Subject: Two-armed household robot for care flats

Hello,

We run assisted-living flats and want a wheeled service robot with two arms and a camera head. It will fold laundry, clear tables and put things away. We plan 200 a year. We aim to sell it for about €45,000, so each one should cost us under €20,000 to build, with no more than €100,000 spent on tools before the first delivery.

A movement taught at a bed 450 mm high must run unchanged at a shelf 1,250 mm high. Over the bed, the hands should reach 600 mm past the robot's front. Each hand carries 4 kg and takes things up to 80 mm thick. If the power fails, nothing may drop.

The flats are small. The base may be 500 mm wide and 720 mm long, the whole robot 2,000 mm high with its arms down, and 120 kg in mass. It should drive at 1.2 m/s, take door ramps of 5°, and keep driving with any one wheel in an 8 mm dip. It must not tip with both loaded arms stretched out on a wet-room floor that falls 1.5°. We need three hours on one charge.

The arms get splashed and wiped, so they need IP54. A person in a wheelchair must be able to reach a stop button, between 400 and 1,100 mm above the floor. The robot will be assessed to ISO 13482.

Two things are fixed. Our software runs on a Jetson AGX Orin, 110 x 110 x 72 mm, 12 V and 60 W, which rides on board. Our tools fit a flange with six M4 threads on a 49 mm circle and a 32 mm pilot.

Processes and suppliers are up to you.

Kind regards

**Design reasoning**

**1. What a bed, a shelf and a dip in the floor ask**

Five cases size the robot:
- both arms stretched ahead with 4 kg each
- both stretched to one side
- driving on a 5° ramp
- one wheel in an 8 mm dip
- power lost in any of these

**2. Move the shoulders, keep the arms short**

Fixed shoulders with longer arms lose. A taught movement would need new joint angles at each height, and 400 mm more arm adds 4 x 9.81 x 0.4 = 16 N m per shoulder before its own weight. A telescopic column saves height, but the 2,000 mm limit leaves room for a plain one.

So a chest slides 900 mm on a fixed column whose lid is at 1,677 mm. The column is an extruded 6063 spine with two size-15 rails. Its four blocks stand 180 mm apart in height. The two loads alone, about 1.0 m ahead, put 8 x 9.81 x 1.0 / 0.18 = 436 N on each pair.

**3. Lift with a shoulder joint and a belt**

A ball screw would need its own motor, brake and bearings. A belt lets the lift use the same drive as the shoulders. Its 30-tooth AT10 pulley moves 300 mm a turn, so 60 N m gives 60 / 0.0477 = 1,258 N. The moving parts with loads stay under 50 kg, or 490 N. The brake holds 100 / 0.0477 = 2,096 N. The idler can be drawn up 6 mm for tension.

**4. Fifteen joints in three sizes**

Seven axes per arm let the elbow move aside while the hand stays put. J1 leans 45° outward, so reaching straight ahead asks 90° of J2's ±130°. From J2 to the tool point is 256 + 210 + 144 + 237 = 847 mm.

Every module has a frameless motor, strain-wave gear, crossed-roller bearing, brake and hollow shaft. The need is for 4 kg held level, partly estimated:

| Joint | Need, N m | Rated / peak | Brake |
|---|---|---|---|
| J2 (Ø70, 100:1) | about 55 | 60 / 107 | 100 |
| J4 (Ø60, 80:1) | 31 | 30 / 56 | 56 |
| J5 (Ø50, 80:1) | 18 | 10 / 30 | 32 |
| J6 (Ø50, 80:1) | 18 | 10 / 30 | 32 |

Larger wrist joints would hold a level hand without end. But each extra 0.5 kg at J6 takes 0.5 x 9.81 x 0.466 = 2.3 N m of the 5 that J2 has left. I keep the small ones and limit the time by winding temperature and current.

The links are hollow A356 castings with 4 mm walls. Two hardened dowels at each face carry the torque, and screws hold the joint together.

**5. Aluminium frame, steel at the back**

The frame is aluminium for the mass limit. The rear posts (2 x 4.8 kg) and a counterweight (3.9 kg) are steel. About the front castors' contact line they give 6.1 kg m, against 8 x 0.896 = 7.2 kg m from the loads at full reach. Without that steel I estimate that the robot would tip forward at about 1.2°, under the 1.5° asked. With the front castors 50 mm further forward, as point 11 asks, it would be about 4.5°, and the steel then serves against a person's lean. The 10.5 kg battery also lies low and behind the drive axle.

**6. Stand on three points**

Two driven wheels with four castors on a rigid frame would lose grip over a dip. Sprung drive wheels don't suit either. Springs of 200 N each give 400 x 0.207 = 83 N m about the front castors. At full reach the weight gives only 1,125 x 0.068 = 77 N m, so the tail would lift. With the castors moved it is 103 against 133 N m, but a floor that falls 1.5° leaves only 110, so the tail would barely stay down.

Instead, each drive wheel shares a rocker with the rear castor behind it, and the front castors share a beam that swings about the centreline.
- **Rocker, ±4.5°:** the foot of a 5° ramp takes 207 x tan 5° / 287 = 0.063, or 3.6°. With the castors moved, backing down takes 301 x tan 5° / 381 = 0.069, or 3.96°, for which ±4° would leave no margin. A drive wheel 8 mm down takes 8 / 244 + 2.7 / 287 = 0.042, or 2.4°.
- **Beam, ±2°:** this allows 258 x tan 2° = 9 mm between the front castors.
- **Centring springs:** each is preloaded to 340 N at 60 mm, so the beam stays square up to 20.4 N m while the arms reach sideways.
- **Hub motors:** the ramp asks 1,125 x sin 5° x 0.085 / 2 = 4.2 N m of each, against 8 rated.

**7. Hands and head**

A self-locking 650 N linear servo pushes a crosshead that swings two cranks. A link beside each crank keeps its finger parallel. Each pad presses with about 81 N when nearly shut, and with more when open. At a friction of 0.5 that holds 81 N, against a load of 39 N. A safe grip holds twice the load, 78 N. A 400 N servo would hold only 50 N, so the servo must push 400 x 78 / 50 = 624 N. A finer screw gives the 650 N from the same 20 W, at 10 mm/s instead of 17. The friction is assumed and the margin only 4%, so wet pads must be tried, and a stronger servo fitted if they slip. Two bus servos pan and tilt the head.

**8. Power, stop and cables**

The battery gives 48 x 20 = 960 Wh, or 3.2 h at a 300 W average. Converters make 24 V for arms and lift, and 12 V for the computer. Either stop button opens two relays in series, whose mirror contacts are checked, and stops the wheels. One button stands on the control box at about 720 mm, beside a bracket that takes the blow into the column.

An energy chain feeds the chest. Power and CAN run through the hollow joints. The wrist cameras' leads run outside the arms, as USB would crowd the tubes.

**9. Making 200 a year within the tool money**

- **Links:** sand cast, 400 of each kind, with ends bored. One core makes the bent hollow neck, which a die-casting die can't release.
- **Large covers:** 3 mm ABS, formed and routed, with drafted sides. Injection moulds of this size would eat the tool budget.
- **Spine and front strip:** extruded. The spine takes 1.409 x 200 = 282 m a year, and both rail seats are milled in one set-up.
- **Module housings and flanges:** turned 6061, with each bearing seat cut in one chucking with the bore, spigot or rim that it must match.
- **Plates and brackets:** mostly laser cut, folded where needed, with small and tapped holes finished in jigs.
- **Rockers and castor beam:** milled 6061 with reamed bores.
- **Posts, blocks and cleats:** mostly sawn bar.
- **Caps, cable retainers and head shells:** printed resin, without tools.
- **Bought:** motors, gears, bearings, brakes, rails, belt, chain, hub motors, castors, servos, sensors and converters.

**10. Order of assembly and service**

1. Build and close the joint modules on the bench.
2. Fit posts, counterweight, electronics, running gear and battery to the chassis plate, then skirt and deck.
3. Build the column. Feed the endless belt before the chain arm is screwed to the carriage. Bolt the column down.
4. Fit the control tray and the converters.
5. Bolt the arm feet to the chest frame before its back shell hides them. Build each arm outward, plugging in each module before it slides home.
6. Fit grippers with their cameras, then the neck, the chest's front shell, the head and the fairings. Prove the stop circuit and calibrate.

For service, the battery slides out by the rear door after its plug and two screws. With the lid off, the front strip draws out upward while the column stands.

**11. Check against the brief**

- **Base 500 x 720:** met, 446 x 642 over bumper and button. The front castors' move makes it 692 long, which leaves 28 for the tail bumper.
- **Height 2,000:** met, about 1,800 with the lift up and the head tilted back.
- **Mass 120 kg:** to be weighed. The allowance is 93 kg, but the pieces add up to about 107 kg, so it must be raised. That leaves 13 kg for all that is still to be added.
- **Bed to shelf, 800 mm:** met, the chest rises 900.
- **Reach 600 over the bed:** met. √(847² − 332²) − 55 = 724 mm past the bumper.
- **80 mm objects:** met, 90.
- **4 kg per hand:** missed in part. A level hand holds 4 kg for 30 s, or 1.7 kg without end. With the hand within 30° of plumb, the wrist holds 4 kg without end. Is that enough for the buyer, or must J4 to J6 grow, and J2 perhaps too? Near plumb the wrist bears 18.4 x sin 30° = 9.2 of its 10 N m. This and J2's margin rest on estimated masses, and the 30 s on no heat sum, so the arm must be weighed and its windings heat-tested.
- **1.2 m/s:** met, 1.5 with hands drawn in. With hands out the limit is 0.15 m/s.
- **Ramp and dip:** the swings suffice, with the front castors moved too; grip is to be tested. Down a 5° ramp I estimate grip for 0.5 m/s² of braking with empty hands, and under 0.2 with loads held forward. So the base controller sends a loaded robot down backwards and holds any descent to 0.15 m/s. For that the tail needs a bumper too, and the way of its lead past battery and castor is still to be worked out.
- **No tipping at 1.5°:** to be tested. I estimate 5° forward and only 2.5° sideways. A person's lean could tip it. The front castors must go 50 mm forward, for about 8.5° and 674 mm of reach. The skirt's front, dock, sensors and leads go with them and have to be laid out anew. The arms' control must cap sideways reach at a limit still to be worked out. The floor's fall takes 133 − 110 = 23 N m, so (77 − 23) / 0.896 = 60 N pressed down on the stretched hands would tip the robot now, and 110 / (0.896 − 0.05) = 130 N with the castors moved. So the arms' control lets each hand give way at 25 N beyond its load. Sideways that alone isn't enough: 2.5° leaves about 77 x 2.5 / 5 − 23 = 15 N m, which 25 N on one hand uses up 0.6 m outside the tipping line. So the cap on sideways reach must count 25 N on each hand. With the brakes shut an arm can't give way, and how a braked arm gives way is still to be worked out.
- **Three hours:** to be tested when new, missed when aged. 3.2 h at an average of 300 W leaves only 6% for ageing and a harder day. At the usual 80% of its capacity the battery lasts 2.6 h, so it must grow to 900 / 0.8 = 1,125 Wh.
- **Power failure:** met for arms and loads. Arm joints, lift and wheels have brakes, and the grippers lock themselves. The head has no brakes and may nod. Nothing catches the chest if the belt itself breaks. The carriage needs a catch that grips a rail when the belt goes slack; its trigger and its room beside the rails are still to be worked out.
- **IP54:** missed at the grippers and wrist cameras, to be tested elsewhere. Lip seals, bands over the screws and O-ring caps serve it. But the gripper's body has a 24 mm hole round its 8 mm rod, and the wrist cameras have vents. These need a bellows and sealed housings first.
- **Stop button height:** met in part, about 720 mm. It stands behind the column, so from the front one must reach round it. One more must face the front, clear of the arms, at a place still to be found.
- **ISO 13482:** to be assessed. The arms' end stops are in software only. A second, separate channel must cut the power past them, and how it senses the joints is still to be worked out. Nothing senses a person under the chest as it comes down, so its floor needs a contact edge.
- **Computer:** met for size and supply, 110 x 110 x 72 mm on the control tray and 84 W in all from a 120 W converter. Its cooling through the rear cover's vents still needs a heat sum.
- **Tool flange:** met at the wrist, once gripper and force sensor are off and the dowel is drawn. The sensor's own front has six M4 threads on the same circle, but a 12 mm pilot. The sensor also holds the CAN terminator, so a tool in its place needs another.
- **Price and tool money:** not costed. Shared modules, sand casting, formed covers and extrusions serve them. Quotes must be set against €20,000 and €100,000 before release.

Not yet in the model that follows:
- **Holding up release:** castors, reach cap, give in braked arms, tail bumper, belt catch, front stop, joint cut-off, larger battery, gripper and camera seals, chest contact edge, spare CAN terminator, higher mass allowance.
- **Waiting for the buyer:** wrist size.

design.py (build123d, millimetres) builds the pieces and their assembly, and ends with product, the parts list, where each made piece names the folder of its shop programs. Its other words: bodies: what moves as one, the first standing still; joins: how the copies of a body hold; joints: a tree, each at 0 in the pose drawn; stops: copies that meet at the end of a range; loops: pins that close a linkage; couples: gears, screws, belts and cables; followers: pushed along until they touch; rolls: how it runs on the floor; springs: their two ends; order: each copy with the way it comes from, and how far; show: about six seconds of the product at work; along: threaded on before the wire is fixed; yearly: how many are made in a year; spec: the ratings, loads, sizes and flows of such a product; drives: what moves each axis; tools: tool points with their payload; harnesses: wires and cables with their ends, holds and runs, cut to length; tolerances: datums, sizes and fits that matter, by piece. Part 1 of 6:

FILE: design.py
"""Dual-arm lift robot: a wheeled base, a belt lift in a column, two seven-axis arms with grippers, and a pan-tilt head."""

from bisect import bisect
from collections import namedtuple
from dataclasses import dataclass
from functools import cache
from math import asin, copysign, cos, degrees, pi, radians, sin, sqrt, tan

from build123d import *


# ---------------------------------------------------------------- axes and pose
SHOULDER_X, SHOULDER_Y, SHOULDER_Z = 231.5, -256, 1392  # where J1 and J2 cross
SHOULDER_SLOPE = 45
SHOULDER_TOP, LIFT_STROKE = 1682, 900
FOOT_TO_J2, UPPER_ARM, FOREARM, WRIST = 240.5, 256, 210, 144
J1_SEAM, J3_SEAM, J5_SEAM, J7_SEAM = 92, 150, 130, 113  # J1 before J2; the others after J2, J4 and J6
ARM_RANGE = (178, 130, 178, 135, 178, 128, 360)
ARM_POSE = {"left": (-32, 103, -125, 14, 100, 54, -22), "right": (19, -126, -8, 19, 177, 6, -83)}
HEAD_PAN_RANGE, HEAD_TILT_RANGE, HEAD_TILT = 80, 60, 52
GRIP_STROKE, GRIP_GAP = 90, 24

# ---------------------------------------------------------------- threads and screws; all that go into metal get medium-strength threadlocker
PITCH = {2: 0.4, 2.5: 0.45, 3: 0.5, 4: 0.7, 5: 0.8, 6: 1, 8: 1.25, 10: 1.5, 16: 1}
CLEARANCE = {2: 2.4, 2.5: 2.9, 3: 3.4, 4: 4.5, 5: 5.5, 6: 6.6, 8: 9, 10: 11}
TAP_DRILL = {2: 1.6, 2.5: 2.05, 3: 2.5, 4: 3.3, 5: 4.2, 6: 5, 8: 6.8, 10: 8.5}
CAP_HEAD = {2: 3.8, 2.5: 4.5, 3: 5.5, 4: 7, 5: 8.5, 6: 10, 8: 13, 10: 16}
CAP_KEY = {2: 1.5, 2.5: 2, 3: 2.5, 4: 3, 5: 4, 6: 5, 8: 6, 10: 8}
LOW_KEY = {2.5: 1.5, 3: 2, 4: 2.5, 5: 3, 6: 4, 8: 5, 10: 6}
X, Y, Z = Vector(1, 0, 0), Vector(0, 1, 0), Vector(0, 0, 1)

# ---------------------------------------------------------------- joint modules
SEAM_GAP, BAND_AT, FLANGE_TOP, HUB_END = 0.3, 5.5, 9, -4
BEARING_WIDTH, BEARING_LIP, PLATE_RIM, PILLAR_HIGH, BOARD_THICK = 4, 1, 2, 9, 1.6
SLIP, GLUE, PILOT = 0.04, 0.04, 0.02  # clearances on the diameter, taken off the shaft or added to the bore
DOWEL_OVER, KEY_D, KEY_LONG, SPLINE_PIN = 0.012, 4, 10, (3, 8)  # dowels are m6, in H7 holes
DOWEL_SLIDES, DOWEL_POSITION = 0.1, 0.02  # beside a pilot, a dowel's second hole is so much wider, or both holes keep to this zone
COLLAR_WIDE, COLLAR_END, GUARD_THICK = 1.5, -2.5, 1.5
HOUSING_WALL, RACE_FACE, RACE_FLANGE, SPLINE_SPIGOT = 6.5, HUB_END - 0.3, 1, 1  # round the output bearing
WAVE_ROOM, TUBE_SEAL_WIDE, COUNTER_THICK, DISC_THICK, BRAKE_AIR = 1, 3, 1, 1.2, 0.12
POLE_PAIR, NTC_Y, NTC_PITCH, RETAINER_LOW, RETAINER_THICK, RETAINER_EAR = 2.4, -5.5, 1.7, 2.5, 2, 1.2
BUS = ["+24V"] * 4 + ["GND"] * 4 + ["CANH", "CANL"]
LIMIT_NETS = ["+24V_SWITCH", "GND", "AT_TOP", "+24V_SWITCH", "GND", "AT_BOTTOM"]
PILLAR_ANGLES, LEAD_PITCH, BAND_STRETCH = (90, 210, 330), 2.8, 0.8


@dataclass(frozen=True)
class Module:
    """One size of joint module. z = 0 is the seam between its two links, and the output looks along +z."""

    d: int  # reducer and seat
    skin: int  # the link round it
    gear: int  # strain-wave size
    ratio: int
    rated: int
    peak: int
    speed: int
    ring_end: int  # lengths: output bearing, strain-wave set, stator
    gear_long: int
    motor_long: int
    tube: int  # cable tube
    shaft: int  # bore of the rotor's bearings
    bearing: int
    race: tuple  # output bearing: pitch circle and roller
    hold: float  # the brake's torque
    count: int  # screws in each ring
    hub_circle: int
    hub_screw: tuple
    hub_pin: tuple
    side_screw: tuple
    plug: str
    plug_at: float
    amps: float  # the most that comes in by its plug
    phase_wire: str

    z_gear = property(lambda m: -m.ring_end)
    z_spigot = property(lambda m: m.z_gear - 4)
    z_housing = property(lambda m: m.z_gear - m.gear_long)
    z_motor = property(lambda m: m.z_housing - BEARING_LIP - BEARING_WIDTH)
    z_plate = property(lambda m: m.z_motor - m.motor_long - 0.5)
    z_nose = property(lambda m: min(m.z_housing + 6.5, m.z_gear - 5 - TUBE_SEAL_WIDE))
    z_wave = property(lambda m: m.z_plate - BEARING_WIDTH)
    z_rear = property(lambda m: m.z_plate + WAVE_ROOM)
    z_brake = property(lambda m: m.z_wave - COUNTER_THICK)
    z_board = property(lambda m: m.z_brake - PILLAR_HIGH)
    z_back = property(lambda m: m.z_board - BOARD_THICK)
    z_tail = property(lambda m: m.z_back - 3.5)
    watts = property(lambda m: 5 * round(m.rated * m.speed / 215))
    collar_room = property(lambda m: m.d + 2 * COLLAR_WIDE + 0.4)
    guard = property(lambda m: m.tube + 3)
    stator = property(lambda m: m.d - 12)
    air_gap = property(lambda m: round(0.6 * m.stator))
    seat = property(lambda m: m.shaft + 6)
    band = property(lambda m: 2 * m.side_screw[0] + 0.5)
    band_bore = property(lambda m: m.skin - 2 * GROOVE_DEEP - BAND_STRETCH)
    lead_at = property(lambda m: m.d / 2 - 10)
    disc = property(lambda m: m.d - 30)
    pole_pairs = property(lambda m: round(pi * (m.shaft + 7.4) / POLE_PAIR))
    bundle = property(lambda m: 3.6 if m.plug == "JST PH" else 4.2)
    loop = property(lambda m: PITCH_SEAM[m] + BARREL_END[m] - LINK_WALL + m.z_back - 3)  # how far behind the board the bus wires turn round
    side_angles = property(lambda m: spaced(m.count, 45 if m.count == 4 else 0))
    face_angles = property(lambda m: [a + 180 / m.count for a in m.side_angles])
    key_angles = property(lambda m: (90 / m.count, 180 - 90 / m.count))  # not opposite, so a link goes on one way only
    pillars = property(lambda m: [polar(m.d / 2 - 3.3, a) for a in PILLAR_ANGLES])
    long_screw = property(lambda m: 5 * round((2 - m.z_housing) / 5))


LARGE = Module(70, 82, 20, 100, 60, 107, 180, 13, 16, 22, 12, 17, 6703, (47, 4), 1, 6, 30, (4, 20), (5, 24), (3, 10), "JST XH", 18, 8.4, "AWG18")
MEDIUM = Module(60, 70, 17, 80, 30, 56, 225, 11, 13, 15, 10, 15, 6702, (39, 3), 0.7, 6, 24, (3, 16), (4, 20), (2.5, 8), "JST XH", 15.5, 8.4, "AWG20")
SMALL = Module(50, 60, 14, 80, 10, 30, 225, 10, 12, 12, 8, 12, 6701, (30, 2.5), 0.4, 4, 19, (3, 16), (4, 20), (2.5, 8), "JST PH", 13, 5, "AWG22")
MODULES = (LARGE, MEDIUM, SMALL)

# ---------------------------------------------------------------- arm links
LINK_WALL, GROOVE_DEEP, CAST_STOCK, WEB_THICK = 4, 0.8, 2, 4  # walls and stock
PITCH_SEAM = {LARGE: 17.5, MEDIUM: 13.5, SMALL: 12.5}  # from the arm's middle plane, on the cap's side
CAP_RIM = {LARGE: 46, MEDIUM: 39, SMALL: 37}
BARREL_END = {LARGE: 78, MEDIUM: 69, SMALL: 62}
CAP_CROWN, CAP_SPIGOT, CAP_CORD = 4.5, 4, 1
# Necks, as rows of z, half width, the two sides in y, and fullness. The pitch axis is y, the roll axis z.
Link = namedtuple("Link", "pitch roll seam rows")
SHOULDER_LINK = Link(LARGE, LARGE, -J1_SEAM, ((-81, 41, -41, 41, 2), (-74, 38, -36, 41, 2), (-66, 33, -16, 43, 2.1), (-57, 31, 0, 47, 2.4), (-48, 32, 5, 54, 2.7), (-38, 34, 3, 61, 2.8), (-26, 37, -2, 65, 2.8), (-10, 39, -4, 66, 2.8)))
UPPER_ARM_LINK = Link(LARGE, MEDIUM, J3_SEAM, ((10, 39, -45, -19, 3.5), (27, 35, -45, -19, 3.5), (43, 31, -44, -18, 3.2), (56, 30, -41, -8, 2.7), (68, 30, -38, 12, 2.3), (80, 33, -36, 29, 2.1), (92, 35, -35, 35, 2)))
ELBOW_LINK = Link(MEDIUM, MEDIUM, J3_SEAM - UPPER_ARM, ((-92, 35, -35, 35, 2), (-82, 33, -31, 35, 2), (-71, 29, -14, 36, 2.1), (-60, 27, 1, 38, 2.4), (-50, 29, 6, 42, 2.7), (-40, 30, 5, 49, 2.8), (-28, 32, 0, 56, 2.8), (-8, 33, -2, 57, 2.8)))
FOREARM_LINK = Link(MEDIUM, SMALL, J5_SEAM, ((8, 33, -38, -15, 3.5), (22, 31, -38, -15, 3.5), (37, 28, -37, -14, 3.2), (47, 27, -35, -3, 2.7), (57, 27, -33, 16, 2.3), (66, 28, -31, 27, 2.1), (77, 30, -30, 30, 2)))
WRIST_LINK = Link(SMALL, SMALL, J5_SEAM - FOREARM, ((-68, 30, -30, 30, 2), (-61, 28, -25, 30, 2), (-53, 25, -10, 32, 2.1), (-45, 24, 2, 36, 2.4), (-37, 24, 5, 42, 2.7), (-29, 25, 3, 48, 2.8), (-20, 27, 0, 50, 2.8), (-7, 28, -1, 51, 2.8)))
HAND_LINK = Link(SMALL, SMALL, J7_SEAM, ((7, 28, -36, -14, 3.5), (19, 26, -36, -14, 3.5), (31, 24, -36, -13, 3.2), (38, 24, -34, 3, 2.6), (45, 25, -33, 21, 2.2), (52, 27, -31, 28, 2), (61, 30, -30, 30, 2)))
FOOT_FLANGE, FOOT_CIRCLE, FOOT_LONG = 107, 96, FOOT_TO_J2 - J1_SEAM  # bolt circle
TOOL_CIRCLE, TOOL_FACE, TOOL_PILOT, SENSOR_LONG = 49, WRIST - J7_SEAM, 32, 28.5
GRIP_PILOT, GRIP_KEY_AT = 12, (0, 18)

# ---------------------------------------------------------------- formed covers
COVER_WALL, COVER_DRAFT, FORMED_PLAY = 3, 2.5, 0.1  # a formed sheet's free side and trimmed edge stand a little proud
BASE_HALF, BASE_FRONT, BASE_REAR, BASE_CORNER, BASE_WIDE = 200, -300, 314, 52, 446
SKIRT_LOW, SHELF_TOP, SHELF_END, LEDGE_TOP, LEDGE_WIDE = 33, 195, 100, 58, 12
DECK_LOW, DECK_TOP, COVER_TOP = 244, 250, 263
BULGE_RADIUS, WHEEL_RADIUS, SKIRT_DRAFT = 100, 85, 1.2
SHELF_SCREWS = [(s * x, y) for x, y in ((125, -274), (176, -120)) for s in (1, -1)]
LIDAR_Y, LENS_Z, DOCK_Z, SONAR_Y, SONAR_Z, GRILLE_Y, GRILLE_Z, BASE_STOP_Z = -256, 140, 82, 185, 137, 243, 160, 210
LENS_WINDOW, DOCK_WINDOW, SONAR_WINDOW, CHARGE_AT = (92, 26), (132, 54), (40, 104), (132, 220)
LIGHT_ZS, LIGHT_HIGH, LIGHT_LEG = (183, 236), 7, 12  # front and rear
TOWER_PLAN = [(124, -175, 45), (139, -9, 300), (131, 280, 25)]
TOWER_TOP, TOWER_FLARE, TOWER_EDGE, FRONT_SEAM, REAR_SEAM = 705, 42, 20, -9, 40
HOOD_SEAM, HOOD_STEP, HOOD_PORT = 424, 1.2, (147, 408)
HOOD_SIDE = [(225, 200), (182, 500, 30), (102, 592, 30), (97, TOWER_TOP, 24)]
COVER_SCREWS = {"Front cover": [(185, -45), (-185, -45), (70, -270), (-70, -270)], "Rear cover": [(187, 65), (-187, 65), (150, 285), (-150, 285)]}
STOP_AT, START_AT = (55, 56), (-55, 56)
COVER_ANGLE, COVER_BRACKET_WIDE, COVER_BRACKET_X, COVER_BRACKET_ZS = (80, 40, 6), 20, 80, (18, 32)  # the rear cover's top is screwed to two brackets beside its buttons
DOOR_Z, DOOR_SIZE, DOORWAY, DOOR_CLEAT_X, DOOR_SCREW_YS = 176, (252, 132), 212, 117, (-32, 40)  # the battery slides out at the back
# The chest has its origin between the two J2 centres.
WAIST_HALF, WAIST_Z, FLANK_RADIUS, CHEST_LOW, CHEST_TOP = 126, -285, 258, -296, -24
CHEST_FRONT, CHEST_BACK, BREAST_FRONT, ARMHOLE_AT, ARMHOLE = -70, 89, -79, 102, 88
CHEST_DRAFT, CHEST_EDGES = 3, {True: (50, 20, 26), False: (24, 22, 12)}  # radii at flank, shoulder and top, in front and behind
BREAST = [(CHEST_FRONT + 2.5, 34, 58, 112, -46), (BREAST_FRONT - 0.5, 18, 28, 60, -66)]  # foot and crest of the V: y, three half widths, top
VOICE_Z, NECK_Y, NECK_HOLE, GROMMET_D = -253, -5, 76, 14
MICROPHONE_AT, MICROPHONE_LEAN, WAIST_ARCH, FLANK_PORTS = (90, -93), 56, (56, 9), (31, 5)  # the ports lie at these angles up the flank

# ---------------------------------------------------------------- base and control box
CHASSIS_LOW, CHASSIS_THICK, TRACK, TYRE_WIDE = 110, 12, 340, 46
CHASSIS_TOP = CHASSIS_LOW + CHASSIS_THICK
# On each side a rocker shares the weight between drive wheel and rear castor, so two fifths of it stand on the drive wheels, and no spring lifts the chassis.
# The foot or the crest of a 5 degree ramp takes 3.6 degrees of its swing.
ROCKER_X, ROCKER_THICK, ROCKER_SWING, ROCKER_END, PIVOT_Y, PIVOT_Z = 129, 25, 4.5, 186, 80, 58
PIVOT_D, PIVOT_LONG, PIVOT_HEAD, PIVOT_PRESS, PIVOT_END_PLAY = 16, 80, (24, 3), 0.035, 0.4
BUSH_D, BUSH_FLANGE = 22, 3  # ISO 2795 flanged bush
PIVOT_BLOCK = (PIVOT_LONG - ROCKER_THICK - 2 * BUSH_FLANGE - PIVOT_END_PLAY, 40, 70)
CASTOR_YS, CASTOR_RADIUS, CASTOR_TRAIL, CASTOR_HIGH, CASTOR_PLATE = (-229, 222), 37.5, 22, 100, (39, 32)
TAIL_THICK, TAIL_FRONT, TAIL_SCREW_YS = 6, 125, (156, 176)
# The front castors share a beam that swings about the centreline, so the chassis stands on three points: the beam's pin and the two rockers
BEAM_SWING, BEAM_THICK, BEAM_PIVOT_Z, BEAM_LOW, BEAM_PAD, BEAM_FILLET, BEAM_ROOM = 2, 25, 88, 68, 12, 8.5, 3
BEAM_Y, BEAM_PIN_LONG, HANGER, HANGER_SCREW_X = CASTOR_YS[0] + CASTOR_PLATE[1] - BEAM_THICK / 2, 60, (55, 15, 40), 18
# Two captive, preloaded springs hold the beam square against the arms' reach to one side, and give way to an uneven floor
CENTRING_X, CENTRING_ROOM, GUIDE_D, GUIDE_LONG, WIDE_WASHER = 60, 17, 8, 30, (24, 2)
COLUMN_POSTS, POST_D = [(s * 125, y) for y in (-150, -20) for s in (1, -1)], 22
# The frame is aluminium, and its steel is all at the back, against the arms' reach.
REAR_POSTS, REAR_POST, WEIGHT_Y, WEIGHT = [(141, 242), (-141, 242)], (50, 100), 250, (100, 100, 50)
BATTERY_Y, SLED_THICK, SLED_NOSE, SLED_END = 140, 4, (40, 3), 296
HATCH_Y, HATCH_HALF, HATCH_THICK, COVER_PILLAR = 140, 88, 2, 10
TRAY_Y, TRAY_HALF, TRAY_LOW, TRAY_TOP, TRAY_THICK = 41, 108, 256, 640, 1.5
BIN_AT, BIN_SIZE, BIN_WALL = (164, -240), (96, 110, 86), 2

# ---------------------------------------------------------------- column and lift
COLUMN_BACK, COLUMN_FRONT, STRIP_FRONT, COLUMN_HALF, STRIP_HALF, SLOT_OUT = -9, -147, -165, 110.5, 63, 85
COLUMN_LOW, COLUMN_HIGH, COLUMN_LID = DECK_TOP + 10, 1669, 8
RAIL_X, RAIL_SEAT, RAIL_LOW, RAIL_LONG, RAIL_PITCH, CHANNEL_HALF, CHANNEL_BACK = 74, -100, 435, 1170, 60, 60, -14
RAIL_WIDE, SEAT_STOCK, SEAT_OUT, SPINE_WALL, BUFFER_AT = 15, 1.5, 84, 3, (24, -136)
SPINE_PORTS, STRIP_PORTS = [(93, -91), (-93, -91), (69, -20), (-69, -20)], [(42, -155.5), (-42, -155.5)]
PULLEY_TEETH, BELT_PITCH, BELT_WIDE, BELT_Y, DRIVE_Z, IDLER_Z = 30, 10, 16, -117, 333, 1613  # AT10 belt
IDLER_SLACK, IDLER_TAKE_UP = 2, 6  # the idler's way down and up from where the belt has its free length
PULLEY_RADIUS = PULLEY_TEETH * BELT_PITCH / 2 / pi
PULLEY_FLANGE, PULLEY_BEARING, PULLEY_BEARING_AT = 48.8, (45, 68, 12), -5  # a 6909, from the belt's middle
DRIVE_ROOM, DRIVE_HALF, DRIVE_SLOT, DRIVE_ZS = 49.3, 54.5, 7, (14, 35.5, 43.5)  # the housing's foot, ceiling and top, from the module's seam
NIP_HALF, NIP_GAP, NIP_LOW, NIP_THICK = 43, 1.5, 62, 20
CHAIN_RADIUS, CHAIN_Y, CHAIN_WIDE, CHAIN_HIGH, CHAIN_PITCH, CHAIN_FIXED, CHAIN_STRAIGHT = 48, -55, 46, 23, 30, 1100, 650
# On the carriage, heights count from J2.
BLOCK_HIGH, BLOCK_ZS, CARRIAGE_THICK, CARRIAGE_ZS, CLAMP_Z, CHAIN_END = 28, (-290, -110), 10, (-325, -38), -200, -225
CARRIAGE_BACK, CHEST_PLATE_BACK, BUFFER_LONG = RAIL_SEAT - BLOCK_HIGH, SHOULDER_Y + CHEST_BACK - COVER_WALL, 25
BELT_BACK, CLAMP_TEETH, CLAMP_DEEP, SWITCH_GAP = 1.8, 11, 19, 1.5
WEB_ZS, WEB_HIGH, WEB_PITCH = (-279, -82), 30, 16

# ---------------------------------------------------------------- chest frame, neck and head
CHEST_PLATE_THICK, ROOF_THICK, ROOF_LEG, ROOF_FRONT, FLOOR_THICK = 10, 12, 150, -56, 6
CONTROLLER_D, CONTROLLER_CIRCLE, CONTROLLER_HIGH = 72, 62, 10
SERVO_SIZE, SERVO_AXIS, HORN_THICK, HORN_CIRCLE = (21.4, 40, 51.1), 10, 3, 14
SHELF_THICK, NECK_THICK = 4, 3
PAN_TOP, TILT_Z, INSERTS = -34, 16.5, {3: (4.6, 5.7), 4: (6.3, 8.1)}
HEAD_WIDE, HEAD_THICK, HEAD_Z, HEAD_WALL, DOME_Y, FACE_Y, FACE_DEEP = 166, 55, 50, 2.5, -41, -51, 18  # from the tilt axis

# ---------------------------------------------------------------- gripper: z from the force sensor's face, the fingers open along x
ADAPTER_RIM, ADAPTER_TOP, GRIP_BODY_D, GRIP_BORE, GRIP_BODY_TOP = 8, 15, 60, 54, 84
CHEEK_Z, CHEEK_RADIUS, CHEEK_IN, CHEEK_THICK, CHEEK_BOSS = 115, 35, 10.3, 9, (46, 4)
CRANK_PIVOT, LINK_PIVOT, GRIP_LINK, SHUT_ANGLE = (24, 108), (10, 130), 54, -3
FINGER_THICK, LEAF_THICK, PIN_D, FINGER_LONG, PAD_THICK = 12, 4, 4, 44, 2
LEVER_LONG, LEVER_ANGLE, GRIP_SERVO = 15, 24, (30, 24, 52)  # the lever lies level at this link angle
WRIST_EYE_AT, WRIST_EYE_LEAN, EYE_BLOCK, BRACKET_THICK = (-104, -10), 20, (36, 25, 25), 4

# ---------------------------------------------------------------- cables
USB_D, NET_D, TOOL_LEAD_D, CHAIN_BUNDLE = 3.5, 3.8, 2.8, 12.4
CAMERA_TIES = {"left": (110, 185, 240), "right": (45, 320, 270)}  # round upper arm, forearm and hand
ARM_AMPS, LIFT_AMPS = LARGE.amps, 5
SHOULDER_LOOPS = {"left": [(285, -235, 1305), (255, -175, 1215), (190, -120, 1140), (135, -100, 1250)], "right": []}
ELBOW_LOOPS = {"left": [(350, -365, 1100), (315, -260, 1090), (315, -290, 1200)], "right": [(-325, -375, 1135), (-365, -270, 1130), (-300, -270, 1195)]}

# ---------------------------------------------------------------- the work: a shirt is picked up by its shoulders, raised and folded
PICK = {"left": (-30, 120, -115, 75, 170, 75, -85), "right": (40, -125, -55, 70, 175, 80, -95)}
FOLD = {"left": (-35, 115, -100, 95, 155, 60, -60), "right": (35, -112, -85, 100, 155, 60, -45)}


# ================================================================ features that many pieces share
Drilling = namedtuple("Drilling", "at along d depth kind through sink counter")


def hole(at, along, d, depth, kind="drill", through=True, sink=0, counter=None):
    """A drilled, reamed or tapped hole; sink is a countersink's diameter, counter a counterbore's (diameter, depth)."""
    return Drilling(Vector(at), Vector(along).normalized(), d, depth, kind, through, sink, counter)


def tapped(at, along, d, depth, through=False):
    return hole(at, along, d, depth, "tap", through)


def sunk(at, along, d, depth):
    """Clearance for an ISO 10642 screw."""
    return hole(at, along, CLEARANCE[d], depth, sink=round(2.24 * d, 2))


def reamed(at, along, d, depth, through=True):
    return hole(at, along, d, depth, "ream", through)


def sliding(holes):
    """The holes that slide over dowels which are pressed into the other piece."""
    return [h._replace(d=h.d + DOWEL_SLIDES) for h in holes]


def polar(r, angle, z=0):
    return Vector(r * cos(radians(angle)), r * sin(radians(angle)), z)


def spaced(count, first=0):
    return [first + 360 * k / count for k in range(count)]


def corners(x, y):
    return [(-x, -y), (x, -y), (x, y), (-x, y)]


def broken(profile):
    """The corners of a (radius, z) profile; a third number chamfers that corner."""
    points = []
    for before, corner, after in zip([profile[-1], *profile], profile, [*profile[1:], profile[0]]):
        here = Vector(corner[:2])
        ends = [here + (Vector(other[:2]) - here).normalized() * corner[2] for other in (before, after)] if corner[2:] else [here]
        points += [(round(p.X, 4), round(p.Y, 4)) for p in ends]
    return points


def turned(profile, on=Plane.XY, mode=Mode.ADD, rounds=()):
    """Revolves a profile about the Z axis of a plane; rounds are (corner, radius)."""
    with BuildSketch(Plane(on.origin, on.x_dir, -on.y_dir)) as half:
        Polygon(*broken(profile), align=None)
        for corner, radius in rounds:
            fillet(half.vertices().sort_by_distance(corner)[0], radius)
    revolve(half.sketch, Axis(on.origin, on.z_dir), mode=mode)


def ring(bore, outside, low, high, edge=0):
    """The profile of a plain ring, its edges chamfered."""
    chamfered = (edge,) if edge else ()
    return [(r / 2, z, *(chamfered if r else ())) for r, z in ((bore, high), (outside, high), (outside, low), (bore, low))]


def drilled(holes):
    """Cuts a list of holes. Threads are plain at the major diameter; blind holes end in the drill's point."""
    cutters = []
    for h in holes:
        r = h.d / 2
        mouth = [(h.sink / 2 + 1, -1), (r, h.sink / 2 - r)] if h.sink else [(r, -0.5)]
        if h.counter:
            mouth = [(h.counter[0] / 2, -0.5), (h.counter[0] / 2, h.counter[1]), (r, h.counter[1])]
        end = [(r, h.depth + 0.5), (0, h.depth + 0.5)] if h.through else [(r, h.depth), (0, h.depth + 0.6 * r * (h.kind != "ream"))]
        if h.kind == "tap" and not h.through:
            core, floor = TAP_DRILL[h.d] / 2, h.depth + 2 * PITCH[h.d]
            end = [(r, h.depth), (core, h.depth), (core, floor), (0, floor + 0.6 * core)]
        section = Face(Wire.make_polygon([(a, 0, b) for a, b in [(0, mouth[0][1]), *mouth, *end]]))
        cutters.append(Plane(h.at, z_dir=h.along) * Solid.revolve(section, 360, Axis.Z))
    add(cutters, mode=Mode.SUBTRACT)


def block(xs, ys, zs, mode=Mode.ADD, corner=0, along=Axis.Z):
    """A box between two values on each axis; corner rounds its edges along one axis."""
    low, high = zip(*map(sorted, (xs, ys, zs)))
    box = Solid.make_box(*(b - a for a, b in zip(low, high)), Plane(low))
    add(box.fillet(corner, box.edges().filter_by(along)) if corner else box, mode=mode)


def rod(at, along, d, length, mode=Mode.ADD):
    add(Solid.make_cylinder(d / 2, length, Plane(Vector(at), z_dir=along)), mode=mode)


def prism(points, on, amount, mode=Mode.ADD):
    """Extrudes a polygon from a plane; a third number rounds that corner."""
    with BuildSketch(on) as outline:
        Polygon(*[p[:2] for p in points], align=None)
        for p in points:
            if p[2:]:
                fillet(outline.vertices().sort_by_distance(p[:2])[0], p[2])
    extrude(outline.sketch, amount, dir=on.z_dir, mode=mode)


def round_piece(profile, holes=()):
    with BuildPart() as piece:
        turned(profile)
        if holes:
            drilled(holes)
    return piece.part


def moved(plane, holes):
    return [h._replace(at=plane.from_local_coords(h.at), along=plane.from_local_coords(h.along) - plane.origin) for h in holes]


def threads_under(holes, d, depth, through=False, gap=0):
    """The tapped holes that the screws in these clearance holes go into."""
    return [tapped(h.at + h.along * (h.depth + gap), h.along, d, depth, through) for h in holes]


def mirrored(half):
    """A whole outline from its +x half."""
    return [*half, *((-x, *rest) for x, *rest in reversed(half))]


def flat_piece(points, on, thick, holes=(), openings=()):
    with BuildPart() as piece:
        prism(points, on, thick)
        for opening in openings:
            prism(opening, on, thick, Mode.SUBTRACT)
        if holes:
            drilled(holes)
    return piece.part


def oblong(xs, ys, corner=0):
    return [(x, y, *([corner] if corner else [])) for x, y in ((xs[0], ys[0]), (xs[1], ys[0]), (xs[1], ys[1]), (xs[0], ys[1]))]


Fold = namedtuple("Fold", "path thick on wide")  # a strip's middle line in a plane, bent at an inner radius of one thickness


def folded(fold):
    points, t, sides = [Vector(p) for p in fold.path], fold.thick, {1: [], -1: []}
    runs = [(b - a).normalized() for a, b in zip(points, points[1:])]
    for p, before, after in zip(points, [runs[0], *runs], [*runs, runs[-1]]):
        mitre, turn = Z.cross(before + after) / (1 + before.dot(after)), before.cross(after).Z
        for s, side in sides.items():
            corner = p + mitre * s * t / 2
            side.append((corner.X, corner.Y, *([t if turn * s > 0 else 2 * t] if abs(turn) > 1e-6 else [])))
    prism(sides[-1] + sides[1][::-1], fold.on, fold.wide)


def screw(name):
    """A standard screw by its name, as "ISO4762 M4x12"."""
    standard, size = name.split()
    d, length = map(float, size[1:].split("x"))
    shank = [(0, -length), (d / 2, -length)]
    if standard == "ISO4762":
        head, top, key = [(d / 2, 0), (CAP_HEAD[d] / 2, 0), (CAP_HEAD[d] / 2, d)], d, CAP_KEY[d]
    elif standard == "ISO7380":
        head, top, key = [(d / 2, 0), (0.95 * d, 0), (0.93 * d, 0.15 * d), (0.7 * d, 0.4 * d), (0.42 * d, 0.55 * d)], 0.55 * d, LOW_KEY[d]
    else:
        head, top, key = [(d / 2, -0.62 * d), (1.12 * d, 0)], 0, LOW_KEY[d]
    with BuildPart() as piece:
        turned([*shank, *head, (0, top)])
        with BuildSketch(Plane.XY.offset(top)):
            RegularPolygon(key / 2, 6, major_radius=False)
        extrude(amount=-0.4 * d, mode=Mode.SUBTRACT)
    return piece.part


def hard_dowel(d, length, pull=0):
    """It stands on z = 0, where a pull-out dowel has its thread."""
    return round_piece(ring(0, d + DOWEL_OVER, 0, length, 0.4), [tapped((0, 0, 0), Z, pull, 2 * pull)] if pull else ())


def spring_pin(d, length):
    """Slotted along its length, and drawn as squeezed in its hole. It stands on z = 0."""
    with BuildPart() as piece:
        turned([(0.3 * d, length), ((d + DOWEL_OVER) / 2, length, 0.4), ((d + DOWEL_OVER) / 2, 0, 0.4), (0.3 * d, 0)])
        block((0, d), (-0.05 * d, 0.05 * d), (0, length), Mode.SUBTRACT)
    return piece.part


def pillar(d, flats, high, stud):
    """A male-female hexagon spacer, standing on z = 0."""
    with BuildPart() as piece:
        with BuildSketch():
            RegularPolygon(flats / 2, 6, major_radius=False)
        extrude(amount=high)
        rod((0, 0, 0), -Z, d, stud)
        rod((0, 0, high), -Z, d, 2 * d + 0.5, Mode.SUBTRACT)
    return piece.part


# ================================================================ the parts list, and where each copy goes
PIECES, PLACES, BODIES = {}, {}, {"base": []}
JOINS, JOINTS, COUPLES, LOOPS, STOPS, FOLLOWERS, SPRINGS, DRIVES, TOOLS, HARNESSES = ([] for _ in range(10))
WHITE, BLACK, ALUMINIUM = "#f1f0ec paint", "black paint", "aluminium 6061-T6"


def made(name, material, finish):
    PIECES[name] = {"folder": name.lower().replace(" ", "_"), "material": material, "finish": finish}


def thread(h, male=False):
    return {"male": male, "d": h.d, "pitch": PITCH[h.d], "from": listed(h.at), "to": listed(h.at + h.along * h.depth)}


def bought(name, what, grams, finish="steel", material="steel", holes=(), studs=()):
    PIECES[name] = {"bought": what, "grams": grams, "finish": finish, "material": material}
    if threads := [thread(h) for h in holes if h.kind == "tap"] + [thread(h, True) for h in studs]:
        PIECES[name]["threads"] = threads


def bought_pillar(name, d, high, stud, grams):
    bought(name, f"hexagon spacer M{d} x {high}, male-female", grams, "brass", "brass", [tapped((0, 0, high), -Z, d, 2 * d + 0.5)], [tapped((0, 0, 0), -Z, d, stud)])


def listed(vector, digits=3):
    return [round(v, digits) + 0.0 for v in Vector(vector)]


def spot(frame, *point):
    """A point of a frame, in the product."""
    return listed((frame * Pos(Vector(*point))).position)


def way(frame, direction):
    return listed((frame * Pos(Vector(direction).normalized())).position - frame.position, 12)


def put(name, frame, body):
    """Places one more copy on a body, and gives its name."""
    PLACES.setdefault(name, []).append(frame)
    BODIES.setdefault(body, []).append(f"{name}-{len(PLACES[name])}")
    return BODIES[body][-1]


def step(order, names, direction, travel):
    order.append({"put": names, "from": listed(direction, 7), "travel": travel})


def fit(order, name, frame, body, direction=Z, travel=60):
    """Places a copy and puts it in, from a direction of its own frame."""
    step(order, [put(name, frame, body)], way(frame, direction), travel)
    return order[-1]["put"][0]


def group(order, name, steps, direction, travel):
    order.append({"group": name, "steps": steps})
    step(order, [f"@{name}"], direction, travel)


def fasten(order, size, frame, holes, body, travel=8):
    """Puts a screw into each of these clearance holes."""
    name = {"ISO4762": "Cap screw", "ISO7380": "Button screw", "ISO10642": "Sunk screw"}[size.split()[0]] + " " + size.split()[1]
    PIECES[name] = {"bought": size}
    rows, (d, length) = {}, map(float, size.split()[1][1:].split("x"))
    for h in holes:
        seat = Plane(h.at + h.along * (h.counter[1] if h.counter else max(h.sink / 2 - 1.12 * d, 0)), z_dir=-h.along)
        rows.setdefault(tuple(way(frame, -h.along)), []).append(put(name, frame * seat.location, body))
    for direction, names in rows.items():
        step(order, names, direction, length + travel)


def pinned(order, name, frame, holes, body, hosts, sunk_by=0):
    """Presses a dowel into each of these holes, its end so far under the mouth. Gives the dowels."""
    pins = [fit(order, name, frame * Plane(h.at + h.along * sunk_by, z_dir=h.along).location, body, -Z, 30 if "Hub" in name else 14) for h in holes]
    JOINS.extend([pin, host, "press"] for pin in pins for host in hosts)
    return pins


def hinge(name, on, moves, frame, axis=Z, span=None, **more):
    JOINTS.append({"name": name, "type": "hinge", "on": on, "moves": moves, "at": spot(frame, 0, 0, 0), "axis": way(frame, axis), **({"range": list(span)} if span else {}), **more})


# A bought box stands on z = 0 with threads in its underside. ports: name, then plug, the socket's mouth and the way out.
Unit = namedtuple("Unit", "size screw fixings ports")
UNITS = {}
SOCKETS = {"XT60": (16, 8.6, 8), "XT30": (10.6, 5.6, 6), "USB-A": (12.4, 5, 12), "USB-C": (8.6, 3, 6.5), "RJ45": (11.9, 6.9, 13), "barrel": (6, 6, 9.5), "Micro-Fit 2x2": (7.3, 7.3, 6),
           "Micro-Fit 2x5": (16.3, 7.3, 6), **{f"JST PH {n}": (2 * n + 2.2, 4.9, 4.5) for n in (2, 3, 4, 6)}}


def bought_unit(name, what, grams, finish, size, screw_d, fixings, **ports):
    UNITS[name] = Unit(size, screw_d, [tapped((x, y, 0), Z, screw_d, 2 * screw_d) for x, y in fixings], ports)
    bought(name, what, grams, finish, "aluminium", UNITS[name].fixings)


def port_plane(at, out):
    return Plane(Vector(at), Y if abs(out.X) > 0.9 else X, out)


def unit_case(name, corner=3):
    (wide, deep, high), _, fixings, ports = UNITS[name]
    with BuildSketch() as plan:
        RectangleRounded(wide, deep, corner)
    extrude(plan.sketch, high)
    drilled(fixings)
    for plug, at, out in ports.values():
        if plug in SOCKETS:
            w, h, sunk_by = SOCKETS[plug]
            prism(oblong((-w / 2, w / 2), (-h / 2, h / 2)), port_plane(at, out), -sunk_by, Mode.SUBTRACT)
        if plug == "XT60":
            for x in (-3.6, 3.6):
                rod(port_plane(at, out).from_local_coords((x, 0, -0.5)), -out, 4.2, sunk_by)


def plain_unit(name, fins=0):
    with BuildPart() as piece:
        unit_case(name)
        wide, deep, high = UNITS[name].size
        for k in range(fins):
            x = (k - (fins - 1) / 2) * 7
            block((x - 2, x + 2), (-deep, deep), (high - 6, high), Mode.SUBTRACT)
    return piece.part


def unit_holes(name, on, thick):
    """The clearance holes in the plate that a unit stands on."""
    return moved(on, [hole(h.at - Z * thick, Z, CLEARANCE[h.d], thick) for h in UNITS[name].fixings])


def mount(order, name, frame, on, body, thick):
    """Sets a unit on a plate and screws it on from behind."""
    d, copy = UNITS[name].screw, fit(order, name, frame * on.location, body, Z, 20)
    length = max(n for n in (5, 6, 8, 10, 12, 14, 16, 20, 35) if n <= thick + 2 * d - 0.8)
    fasten(order, f"ISO4762 M{d}x{length}", frame, unit_holes(name, on, thick), body)
    return copy


def copies(name, piece):
    return [frame * piece for frame in PLACES[name]]


# ================================================================ joint modules
def reducer_holes(m):
    """The long screws that clamp output bearing and circular spline to the housing."""
    sunk_by = -m.z_housing + 5 - m.long_screw - 1
    return [hole(polar(m.d / 2 - 3, a, -1), -Z, CLEARANCE[2.5], -m.z_housing, counter=(4.9, max(sunk_by, 3))) for a in m.face_angles]


def hub_holes(m):
    """The screws that clamp flange and inner ring to the flexspline's boss."""
    d, length = m.hub_screw
    return [hole(polar(m.hub_circle / 2, a, FLANGE_TOP), -Z, CLEARANCE[d], FLANGE_TOP - HUB_END, counter=(CAP_HEAD[d] + 0.5, FLANGE_TOP - (m.z_gear - 4 + length))) for a in m.side_angles]


def hub_pins(m):
    """Two dowels take the torque from the flexspline's boss through the inner ring to the flange. They are pressed into the flange alone, on the bench."""
    return [reamed(polar(m.hub_circle / 2, a, FLANGE_TOP), -Z, m.hub_pin[0], FLANGE_TOP - HUB_END) for a in m.face_angles[::m.count // 2]]


def hub_pin_ways(m):
    """The dowels slide into inner ring and boss, so no press force goes through the flexspline's diaphragm. Retaining compound fills their play."""
    return sliding(h._replace(depth=FLANGE_TOP + 1 - m.z_spigot) for h in hub_pins(m))


def spline_pins(m):
    """Two spring pins take its reaction from the circular spline to the bearing housing, 3.1 kN each in shear.
    The pilot alone centres the spline: the pins give way by what the holes of the two pieces are out of line."""
    d, length = SPLINE_PIN
    return [reamed(polar(m.d / 2 - 3, -a, m.z_gear + length / 2), -Z, d, length) for a in m.key_angles]


def key_holes(m, z):
    """The radial dowels under a band: they clock a link on its module and carry the torque."""
    return [reamed(polar(m.skin / 2 - GROOVE_DEEP, a, z), -polar(1, a), KEY_D, (m.skin - m.d) / 2) for a in m.key_angles]


def key_seats(m, z):
    return [reamed(polar(m.d / 2, a, z), -polar(1, a), KEY_D, 6.1, False) for a in m.key_angles]


def face_keys(m, above=0):
    """The axial dowels of a disc link or a pulley: in the flange, or in what lies on it."""
    return [reamed(polar(m.d / 2 - 6.5, -a, FLANGE_TOP + above), -Z, KEY_D, above or FLANGE_TOP - 0.5) for a in m.key_angles]


def side_threads(m, z):
    return [tapped(polar(m.d / 2, a, z), -polar(1, a), m.side_screw[0], 6) for a in m.side_angles]


def housing_profile(m):
    end, seat = m.z_wave + PLATE_RIM, (m.seat + GLUE) / 2
    return [(m.seat / 2 - 1, m.z_housing), (m.d / 2 - 6.5, m.z_housing), (m.d / 2 - 6.5, m.z_housing - 1), (m.d / 2 - 0.2, m.z_housing - 1, 0.3), (m.d / 2 - 0.2, end, 0.5),
            (m.stator / 2, end, 0.5), (m.stator / 2, m.z_motor), (seat, m.z_motor, 0.3), (seat, m.z_housing - BEARING_LIP), (m.seat / 2 - 1, m.z_housing - BEARING_LIP)]


def housing_holes(m):
    front = [tapped((h.at.X, h.at.Y, m.z_housing - 1), -Z, 2.5, 7) for h in reducer_holes(m)]
    return front + [tapped(p + Z * (m.z_wave + PLATE_RIM), Z, 2, 5) for p in m.pillars]


def bearing_housing_profile(m):
    """It takes the link's screws and dowels, so the bearing's outer ring has no holes. Its collar stops in the link's mouth, and its recess centres the circular spline."""
    seat, pilot, rim, collar, floor = m.d / 2 - HOUSING_WALL, m.d / 2 - 5.3, (m.d - SLIP) / 2, m.d / 2 + COLLAR_WIDE, m.z_gear + SPLINE_SPIGOT + RACE_FLANGE
    return [(seat, -1, 0.3), (collar, -1), (collar, COLLAR_END), (rim, COLLAR_END), (rim, m.z_gear, 0.4), (pilot, m.z_gear), (pilot, floor), (seat, floor)]


def bearing_housing_holes(m):
    axial = [h._replace(at=Vector(h.at.X, h.at.Y, -1), depth=m.ring_end - 1) for h in reducer_holes(m) + spline_pins(m)]
    return axial + [h._replace(depth=HOUSING_WALL, through=True) for h in key_seats(m, -BAND_AT) + side_threads(m, -BAND_AT)]


def rear_plate_profile(m):
    """The rear bearing's outer ring slides in its bore."""
    rim, spigot, seat, boss = m.z_wave + PLATE_RIM, (m.stator - SLIP) / 2, (m.seat + PILOT) / 2, m.seat / 2 + 1.5
    return [(seat, m.z_rear, 0.3), (boss, m.z_rear), (boss, m.z_plate), (spigot, m.z_plate, 0.4), (spigot, rim), (m.d / 2 - 0.2, rim), (m.d / 2 - 0.2, m.z_wave, 0.3), (seat, m.z_wave, 0.3)]


def thermistor_way(m, z, thick):
    return hole((-m.lead_at, NTC_Y, z), Z, 3.5, thick)


def rear_plate_holes(m):
    """For the pillars' studs, and the ways of the motor's and its thermistor's leads."""
    thick = m.z_plate - m.z_wave
    return [*(hole(p + Z * m.z_wave, Z, CLEARANCE[2], PLATE_RIM) for p in m.pillars), hole((m.lead_at - 0.5, 0, m.z_wave), Z, 7, thick), thermistor_way(m, m.z_wave, thick)]


def rotor_shaft_profile(m, stock=0):
    """Both bearings are pressed on ground k5 journals up to the rotor's seat; wave generator, brake hub and magnet ring are bonded to the ends."""
    bore, journal, tip, seat = m.tube / 2 + 0.5, m.shaft / 2 + 0.004 + stock, (m.shaft - 0.5 - GLUE) / 2, (m.shaft + 2 - GLUE) / 2
    front, rear = m.z_nose, m.z_board + 1.5
    return [(bore, front), (tip, front, 0.3), (tip, m.z_housing), (journal, m.z_housing - 0.6), (journal, m.z_motor), (seat, m.z_motor, 0.2), (seat, m.z_rear, 0.2),
            (journal, m.z_rear), (journal, m.z_wave + 0.6), (tip, m.z_wave), (tip, rear, 0.3), (bore, rear)]

def flange_profile(m):
    """Its spigot centres the flexspline on the bearing's inner ring."""
    rim, hub, spigot, guard = (m.d - SLIP) / 2, m.d / 2 - 9.5, (m.tube + 4 - PILOT) / 2, m.guard / 2
    return [(m.tube / 2, FLANGE_TOP - GUARD_THICK, 0.3), (guard, FLANGE_TOP - GUARD_THICK), (guard, FLANGE_TOP), (rim, FLANGE_TOP, 0.8), (rim, 0.5, 0.3), (hub, 0.5), (hub, HUB_END, 0.4),
            (spigot, HUB_END), (spigot, m.z_spigot, 0.5), (m.tube / 2, m.z_spigot, 0.3)]


def output_threads(m):
    return [tapped(polar(m.d / 2 - 6.5, a, FLANGE_TOP), -Z, m.hub_screw[0], FLANGE_TOP - 0.5, True) for a in m.face_angles]


def flange_holes(m):
    return hub_holes(m) + hub_pins(m) + output_threads(m) + face_keys(m) + side_threads(m, BAND_AT) + key_seats(m, BAND_AT)


def boss_threads(m):
    return [tapped((h.at.X, h.at.Y, m.z_gear), -Z, m.hub_screw[0], 4.5, True) for h in hub_holes(m)]


def housing(m):
    return round_piece(housing_profile(m), housing_holes(m))


def bearing_housing(m):
    return round_piece(bearing_housing_profile(m), bearing_housing_holes(m))


def rear_plate(m):
    return round_piece(rear_plate_profile(m), rear_plate_holes(m))


def rotor_shaft(m):
    return round_piece(rotor_shaft_profile(m))


def output_flange(m):
    return round_piece(flange_profile(m), flange_holes(m))


def cable_tube(m):
    return round_piece(ring(m.tube - 1, m.tube - GLUE, m.z_tail, FLANGE_TOP - GUARD_THICK))


def tube_guard(m):
    """A bell mouth that keeps the wires off the end of the cable tube."""
    bore = m.tube - 1.2
    with BuildPart() as piece:
        turned(ring(bore, m.guard - 0.2, 0, GUARD_THICK), rounds=[((bore / 2, GUARD_THICK), 1.2)])
    return piece.part


def cable_retainer(m):
    """A frame round the outgoing plug, under one of the board's screws. The wires are tied to its bridge, so their twist stays off the crimps."""
    screw_at, half, back, bridge = -m.pillars[0], 12.6 if m.plug == "JST PH" else 14.4, -m.plug_at - 3.8, -m.plug_at / 2
    top = m.loop - m.bundle / 2 - 0.3
    with BuildPart() as piece:
        sides = [(half, back, 0.5), (half, bridge + 1.5), (half + 2.5, bridge + 1.5), (half + 2.5, back - 2.5, 4), (2.4, screw_at.Y + 2.2)]
        prism(mirrored(sides), Plane.XY.offset(RETAINER_LOW), RETAINER_THICK)
        rod(screw_at, Z, 4.8, RETAINER_EAR)
        block((-2.4, 2.4), (screw_at.Y, screw_at.Y + 2.2), (0, RETAINER_EAR))
        block((-2.4, 2.4), (screw_at.Y + 2.2, screw_at.Y + 4.4), (0, RETAINER_LOW))
        arch = [(4, top - 2.5), (half, top - 4.5), (half, RETAINER_LOW), (half + 2.5, RETAINER_LOW), (half + 2.5, top - 2.5, 1.5), (4, top)]
        prism(mirrored(arch), Plane.XZ.offset(-bridge - 1.5), 3)
        block((-4.8, 4.8), (bridge - 2.8, bridge + 2.8), (top - 2.5, top), corner=1)
        for s in (1, -1):  # the tie's two slots
            block((s * 1.2, s * 3.4), (bridge - 1.5, bridge + 1.5), (top - 3, top), Mode.SUBTRACT)
        drilled([hole(screw_at, Z, CLEARANCE[2], RETAINER_LOW + RETAINER_THICK)])
    return piece.part


def roller_outer_ring(m):
    """A plain hardened ring, 1.7 thick or more behind the rollers' groove. Its flange lies between the bearing housing and the circular spline."""
    race, seat, flange, neck, low = m.race[0] / 2, m.d / 2 - HOUSING_WALL - PILOT / 2, m.d / 2 - 5.4, m.d / 2 - 6.9, m.z_gear + SPLINE_SPIGOT
    return round_piece([(race, RACE_FACE), (seat, RACE_FACE, 0.3), (seat, low + RACE_FLANGE), (flange, low + RACE_FLANGE, 0.2), (flange, low), (neck, low), (neck, m.z_gear + 0.2), (race, m.z_gear + 0.2)])


def roller_inner_ring(m):
    return round_piece(ring(m.tube + 4, m.race[0] - 0.06, m.z_gear, HUB_END, 0.4), [hole((h.at.X, h.at.Y, HUB_END), -Z, h.d, m.ring_end) for h in hub_holes(m) + hub_pin_ways(m)])


def lip_seal(m):
    case, lip, face = m.d / 2 - HOUSING_WALL, m.d / 2 - 9.5, RACE_FACE + 3
    return round_piece([(case, face), (case, RACE_FACE), (case - 1, RACE_FACE), (case - 1, face - 1), (lip, -3.1), (lip, -2.5), (lip + 1, face)])


def tube_seal(m):
    """It sits in the wave generator and runs on the cable tube, its lip toward the grease."""
    case, lip, z = m.tube / 2 + 2, (m.tube - GLUE) / 2, m.z_nose
    return round_piece([(case, z), (case, z + TUBE_SEAL_WIDE), (case - 0.8, z + TUBE_SEAL_WIDE), (case - 0.8, z + 1), (lip, z + 2.4), (lip, z + 1.8), (lip + 0.7, z)])


def circular_spline(m):
    teeth, rim, pilot, spigot, top = m.d / 2 - 7.2, m.d / 2 - 0.2, m.d / 2 - 6.5 + PILOT / 2, m.d / 2 - 5.3 - PILOT / 2, m.z_gear + SPLINE_SPIGOT
    return round_piece([(teeth + 0.5, top), (spigot, top, 0.2), (spigot, m.z_gear), (rim, m.z_gear), (rim, m.z_housing - 1), (pilot, m.z_housing - 1, 0.4), (pilot, m.z_housing + 0.5),
                        (teeth, m.z_housing + 0.5), (teeth, m.z_housing + 6.5), (teeth + 0.5, m.z_housing + 6.5)], [hole(h.at, -Z, h.d, h.depth + 1) for h in reducer_holes(m)] + spline_pins(m))


def flexspline(m):
    cup, boss, bore = m.d / 2 - 7.25, m.hub_circle / 2 + 4, m.tube / 2 + 2
    return round_piece([(bore, m.z_gear, 0.3), (boss, m.z_gear), (boss, m.z_gear - 1), (cup, m.z_gear - 1), (cup, m.z_housing + 0.5), (cup - 0.6, m.z_housing + 0.5),
                        (cup - 0.6, m.z_gear - 1.6), (boss, m.z_gear - 1.6), (boss, m.z_gear - 4.5), (bore, m.z_gear - 4.5)], boss_threads(m) + hub_pin_ways(m))


def wave_generator(m):
    """Bored to order, for the rotor shaft and the tube's seal. Its hub shuts the front bearing's inner ring in against the shaft's shoulder, so the rotor takes the gear's thrust both ways"""
    bore, seal, cam, low, mouth = m.shaft / 2 - 0.25, m.tube / 2 + 2, m.d / 2 - 7.9, m.z_housing + 0.5, m.z_nose + TUBE_SEAL_WIDE
    hub, relief, foot = m.shaft / 2 + 1, m.shaft / 2 + 0.1, m.z_housing - BEARING_LIP
    return round_piece([(seal, mouth, 0.3), (seal + 2, mouth), (seal + 2, low + 6), (cam, low + 6), (cam, low), (hub, low), (hub, foot), (relief, foot), (relief, low), (bore, low),
                        (bore, m.z_nose), (seal, m.z_nose)])


def wave_washer(m):
    """Three waves, 1.5 high when free, push the rear bearing's outer ring with 20 N. Drawn a little into ring and plate."""
    bore, rim, thick, rise = m.seat / 2 - 1.3, m.seat / 2 - 0.2, 0.2, WAVE_ROOM / 2
    with BuildPart() as piece:
        sections = []
        for a in [*spaced(18), 0]:
            z = m.z_wave + WAVE_ROOM / 2 + rise * cos(radians(3 * a))
            sections.append(Wire.make_polygon([polar(r, a, high) for r, high in oblong((bore, rim), (z - thick / 2, z + thick / 2))]))
        for half in (sections[:10], sections[9:]):
            add(Solid.make_loft(half, ruled=True))
    return piece.part


def stator(m):
    return round_piece([(m.air_gap / 2 + 0.4, m.z_motor), ((m.stator - GLUE) / 2, m.z_motor, 0.6), ((m.stator - GLUE) / 2, m.z_plate + 0.5), (m.air_gap / 2 + 0.4, m.z_plate + 0.5)])


def rotor(m):
    return round_piece(ring(m.shaft + 2, m.air_gap, m.z_plate + 1.5, m.z_motor - 1))


def brake_body(m):
    """Coil, springs and armature under a flange, drawn released. Without current the armature pushes the disc along its hub onto the counter plate."""
    face, body, room, armature = m.z_brake, m.d / 2 - 7, m.disc / 2 + 0.4, m.z_brake - DISC_THICK - BRAKE_AIR
    with BuildPart() as piece:
        turned([(room, face), (m.d / 2 - 0.5, face), (m.d / 2 - 0.5, face - 1), (body, face - 1), (body, face - 6),
                (m.shaft / 2 + 2, face - 6), (m.shaft / 2 + 2, armature), (room, armature)])
        block((m.lead_at - 3.8, m.d), (-5, 5), (face, face - 6), Mode.SUBTRACT)
        block((3 - m.lead_at, -m.d), (NTC_Y - 2.5, 4), (face - 1, face - 6), Mode.SUBTRACT)
        drilled([*(hole(p + Z * face, -Z, CLEARANCE[2], 1) for p in m.pillars), thermistor_way(m, face - 1, 1)])
    return piece.part


def brake_plate(m):
    """The brake's hardened counter plate; the wave washer stands on its back."""
    return round_piece(ring(m.shaft + 2, m.d - 1, m.z_brake, m.z_wave), [hole(h.at, -Z, h.d, COUNTER_THICK) for h in rear_plate_holes(m)])


def hub_hexagon(m, play=0):
    return [(*tuple(polar((m.shaft + 1 + play) / sqrt(3), a))[:2], 3) for a in spaced(6)]


def brake_hub(m):
    return flat_piece(hub_hexagon(m), Plane.XY.offset(m.z_brake - 4), 3.7, [hole((0, 0, m.z_brake - 4), Z, m.shaft - 0.5, 4)])


def brake_disc(m):
    """Lined on both faces; it floats on the hub's hexagon."""
    low = m.z_brake - DISC_THICK - BRAKE_AIR / 2
    with BuildPart() as piece:
        rod((0, 0, low), Z, m.disc, DISC_THICK)
        prism(hub_hexagon(m, 0.06), Plane.XY.offset(low), DISC_THICK, Mode.SUBTRACT)
    return piece.part


def motor_encoder(m):
    """At 3,000 rpm its poles pass the chip at 3.8 m/s at most; the chip follows 12. They are so short that their field dies out before the output encoder's chip."""
    bore, hub, rim, face = m.shaft / 2 - 0.25, m.shaft / 2 + 1.5, m.shaft / 2 + 5.5, m.z_board + 1.5
    return round_piece([(bore, m.z_brake - 4), (hub, m.z_brake - 4), (hub, face + 1.1), (rim, face + 1.1), (rim, face), (bore, face)])


def output_encoder(m):
    return round_piece(ring(m.tube, m.tube + 8, m.z_tail, m.z_back - 1.5))


def board_flat(m):
    """The board is cut flat on its +y side, where the wires come past it."""
    return m.d / 2 - 6


def driver_board(m):
    with BuildPart() as piece:
        with BuildSketch():
            Circle(m.d / 2 - 0.5)
            Circle(m.tube / 2 + 0.75, mode=Mode.SUBTRACT)
            with Locations((0, board_flat(m))):
                Rectangle(m.d, 10, align=(Align.CENTER, Align.MIN), mode=Mode.SUBTRACT)
            with Locations([(p.X, -p.Y) for p in m.pillars]):
                Circle(1.1, mode=Mode.SUBTRACT)
        extrude(amount=BOARD_THICK)
    return piece.part


def band(m):
    """Seals the ring of screws under it. Drawn at its free size; it is stretched into its groove."""
    return round_piece(ring(m.band_bore, m.skin, 0.1 - m.band / 2, m.band / 2 - 0.1))


def make_housing_70():
    return housing(LARGE)


def make_housing_60():
    return housing(MEDIUM)


def make_housing_50():
    return housing(SMALL)


def make_bearing_housing_70():
    return bearing_housing(LARGE)


def make_bearing_housing_60():
    return bearing_housing(MEDIUM)


def make_bearing_housing_50():
    return bearing_housing(SMALL)


def make_rear_plate_70():
    return rear_plate(LARGE)


def make_rear_plate_60():
    return rear_plate(MEDIUM)


def make_rear_plate_50():
    return rear_plate(SMALL)


def make_rotor_shaft_70():
    return rotor_shaft(LARGE)


def make_rotor_shaft_60():
    return rotor_shaft(MEDIUM)


def make_rotor_shaft_50():
    return rotor_shaft(SMALL)


def make_output_flange_70():
    return output_flange(LARGE)


def make_output_flange_60():
    return output_flange(MEDIUM)


def make_output_flange_50():
    return output_flange(SMALL)


def make_cable_tube_70():
    return cable_tube(LARGE)


def make_cable_tube_60():
    return cable_tube(MEDIUM)


def make_cable_tube_50():
    return cable_tube(SMALL)


def make_tube_guard_70():
    return tube_guard(LARGE)


def make_tube_guard_60():
    return tube_guard(MEDIUM)


def make_tube_guard_50():
    return tube_guard(SMALL)


def make_cable_retainer_70():
    return cable_retainer(LARGE)


def make_cable_retainer_60():
    return cable_retainer(MEDIUM)


def make_cable_retainer_50():
    return cable_retainer(SMALL)


def make_driver_board_70():
    return driver_board(LARGE)


def make_driver_board_60():
    return driver_board(MEDIUM)


def make_driver_board_50():
    return driver_board(SMALL)


def make_band_70():
    return band(LARGE)


def make_band_60():
    return band(MEDIUM)


def make_band_50():
    return band(SMALL)


def make_board_pillar():
    return pillar(2, 3.2, PILLAR_HIGH - 1, 8)


bought_pillar("Board pillar", 2, PILLAR_HIGH - 1, 8, 0.6)
bought("Key pin", f"hardened pull-out dowel DIN 7979, {KEY_D} m6 x {KEY_LONG}", 0.8)
bought("Spline pin", "slotted spring pin ISO 8752, {} x {}".format(*SPLINE_PIN), 0.3, "blackened steel", "spring steel")
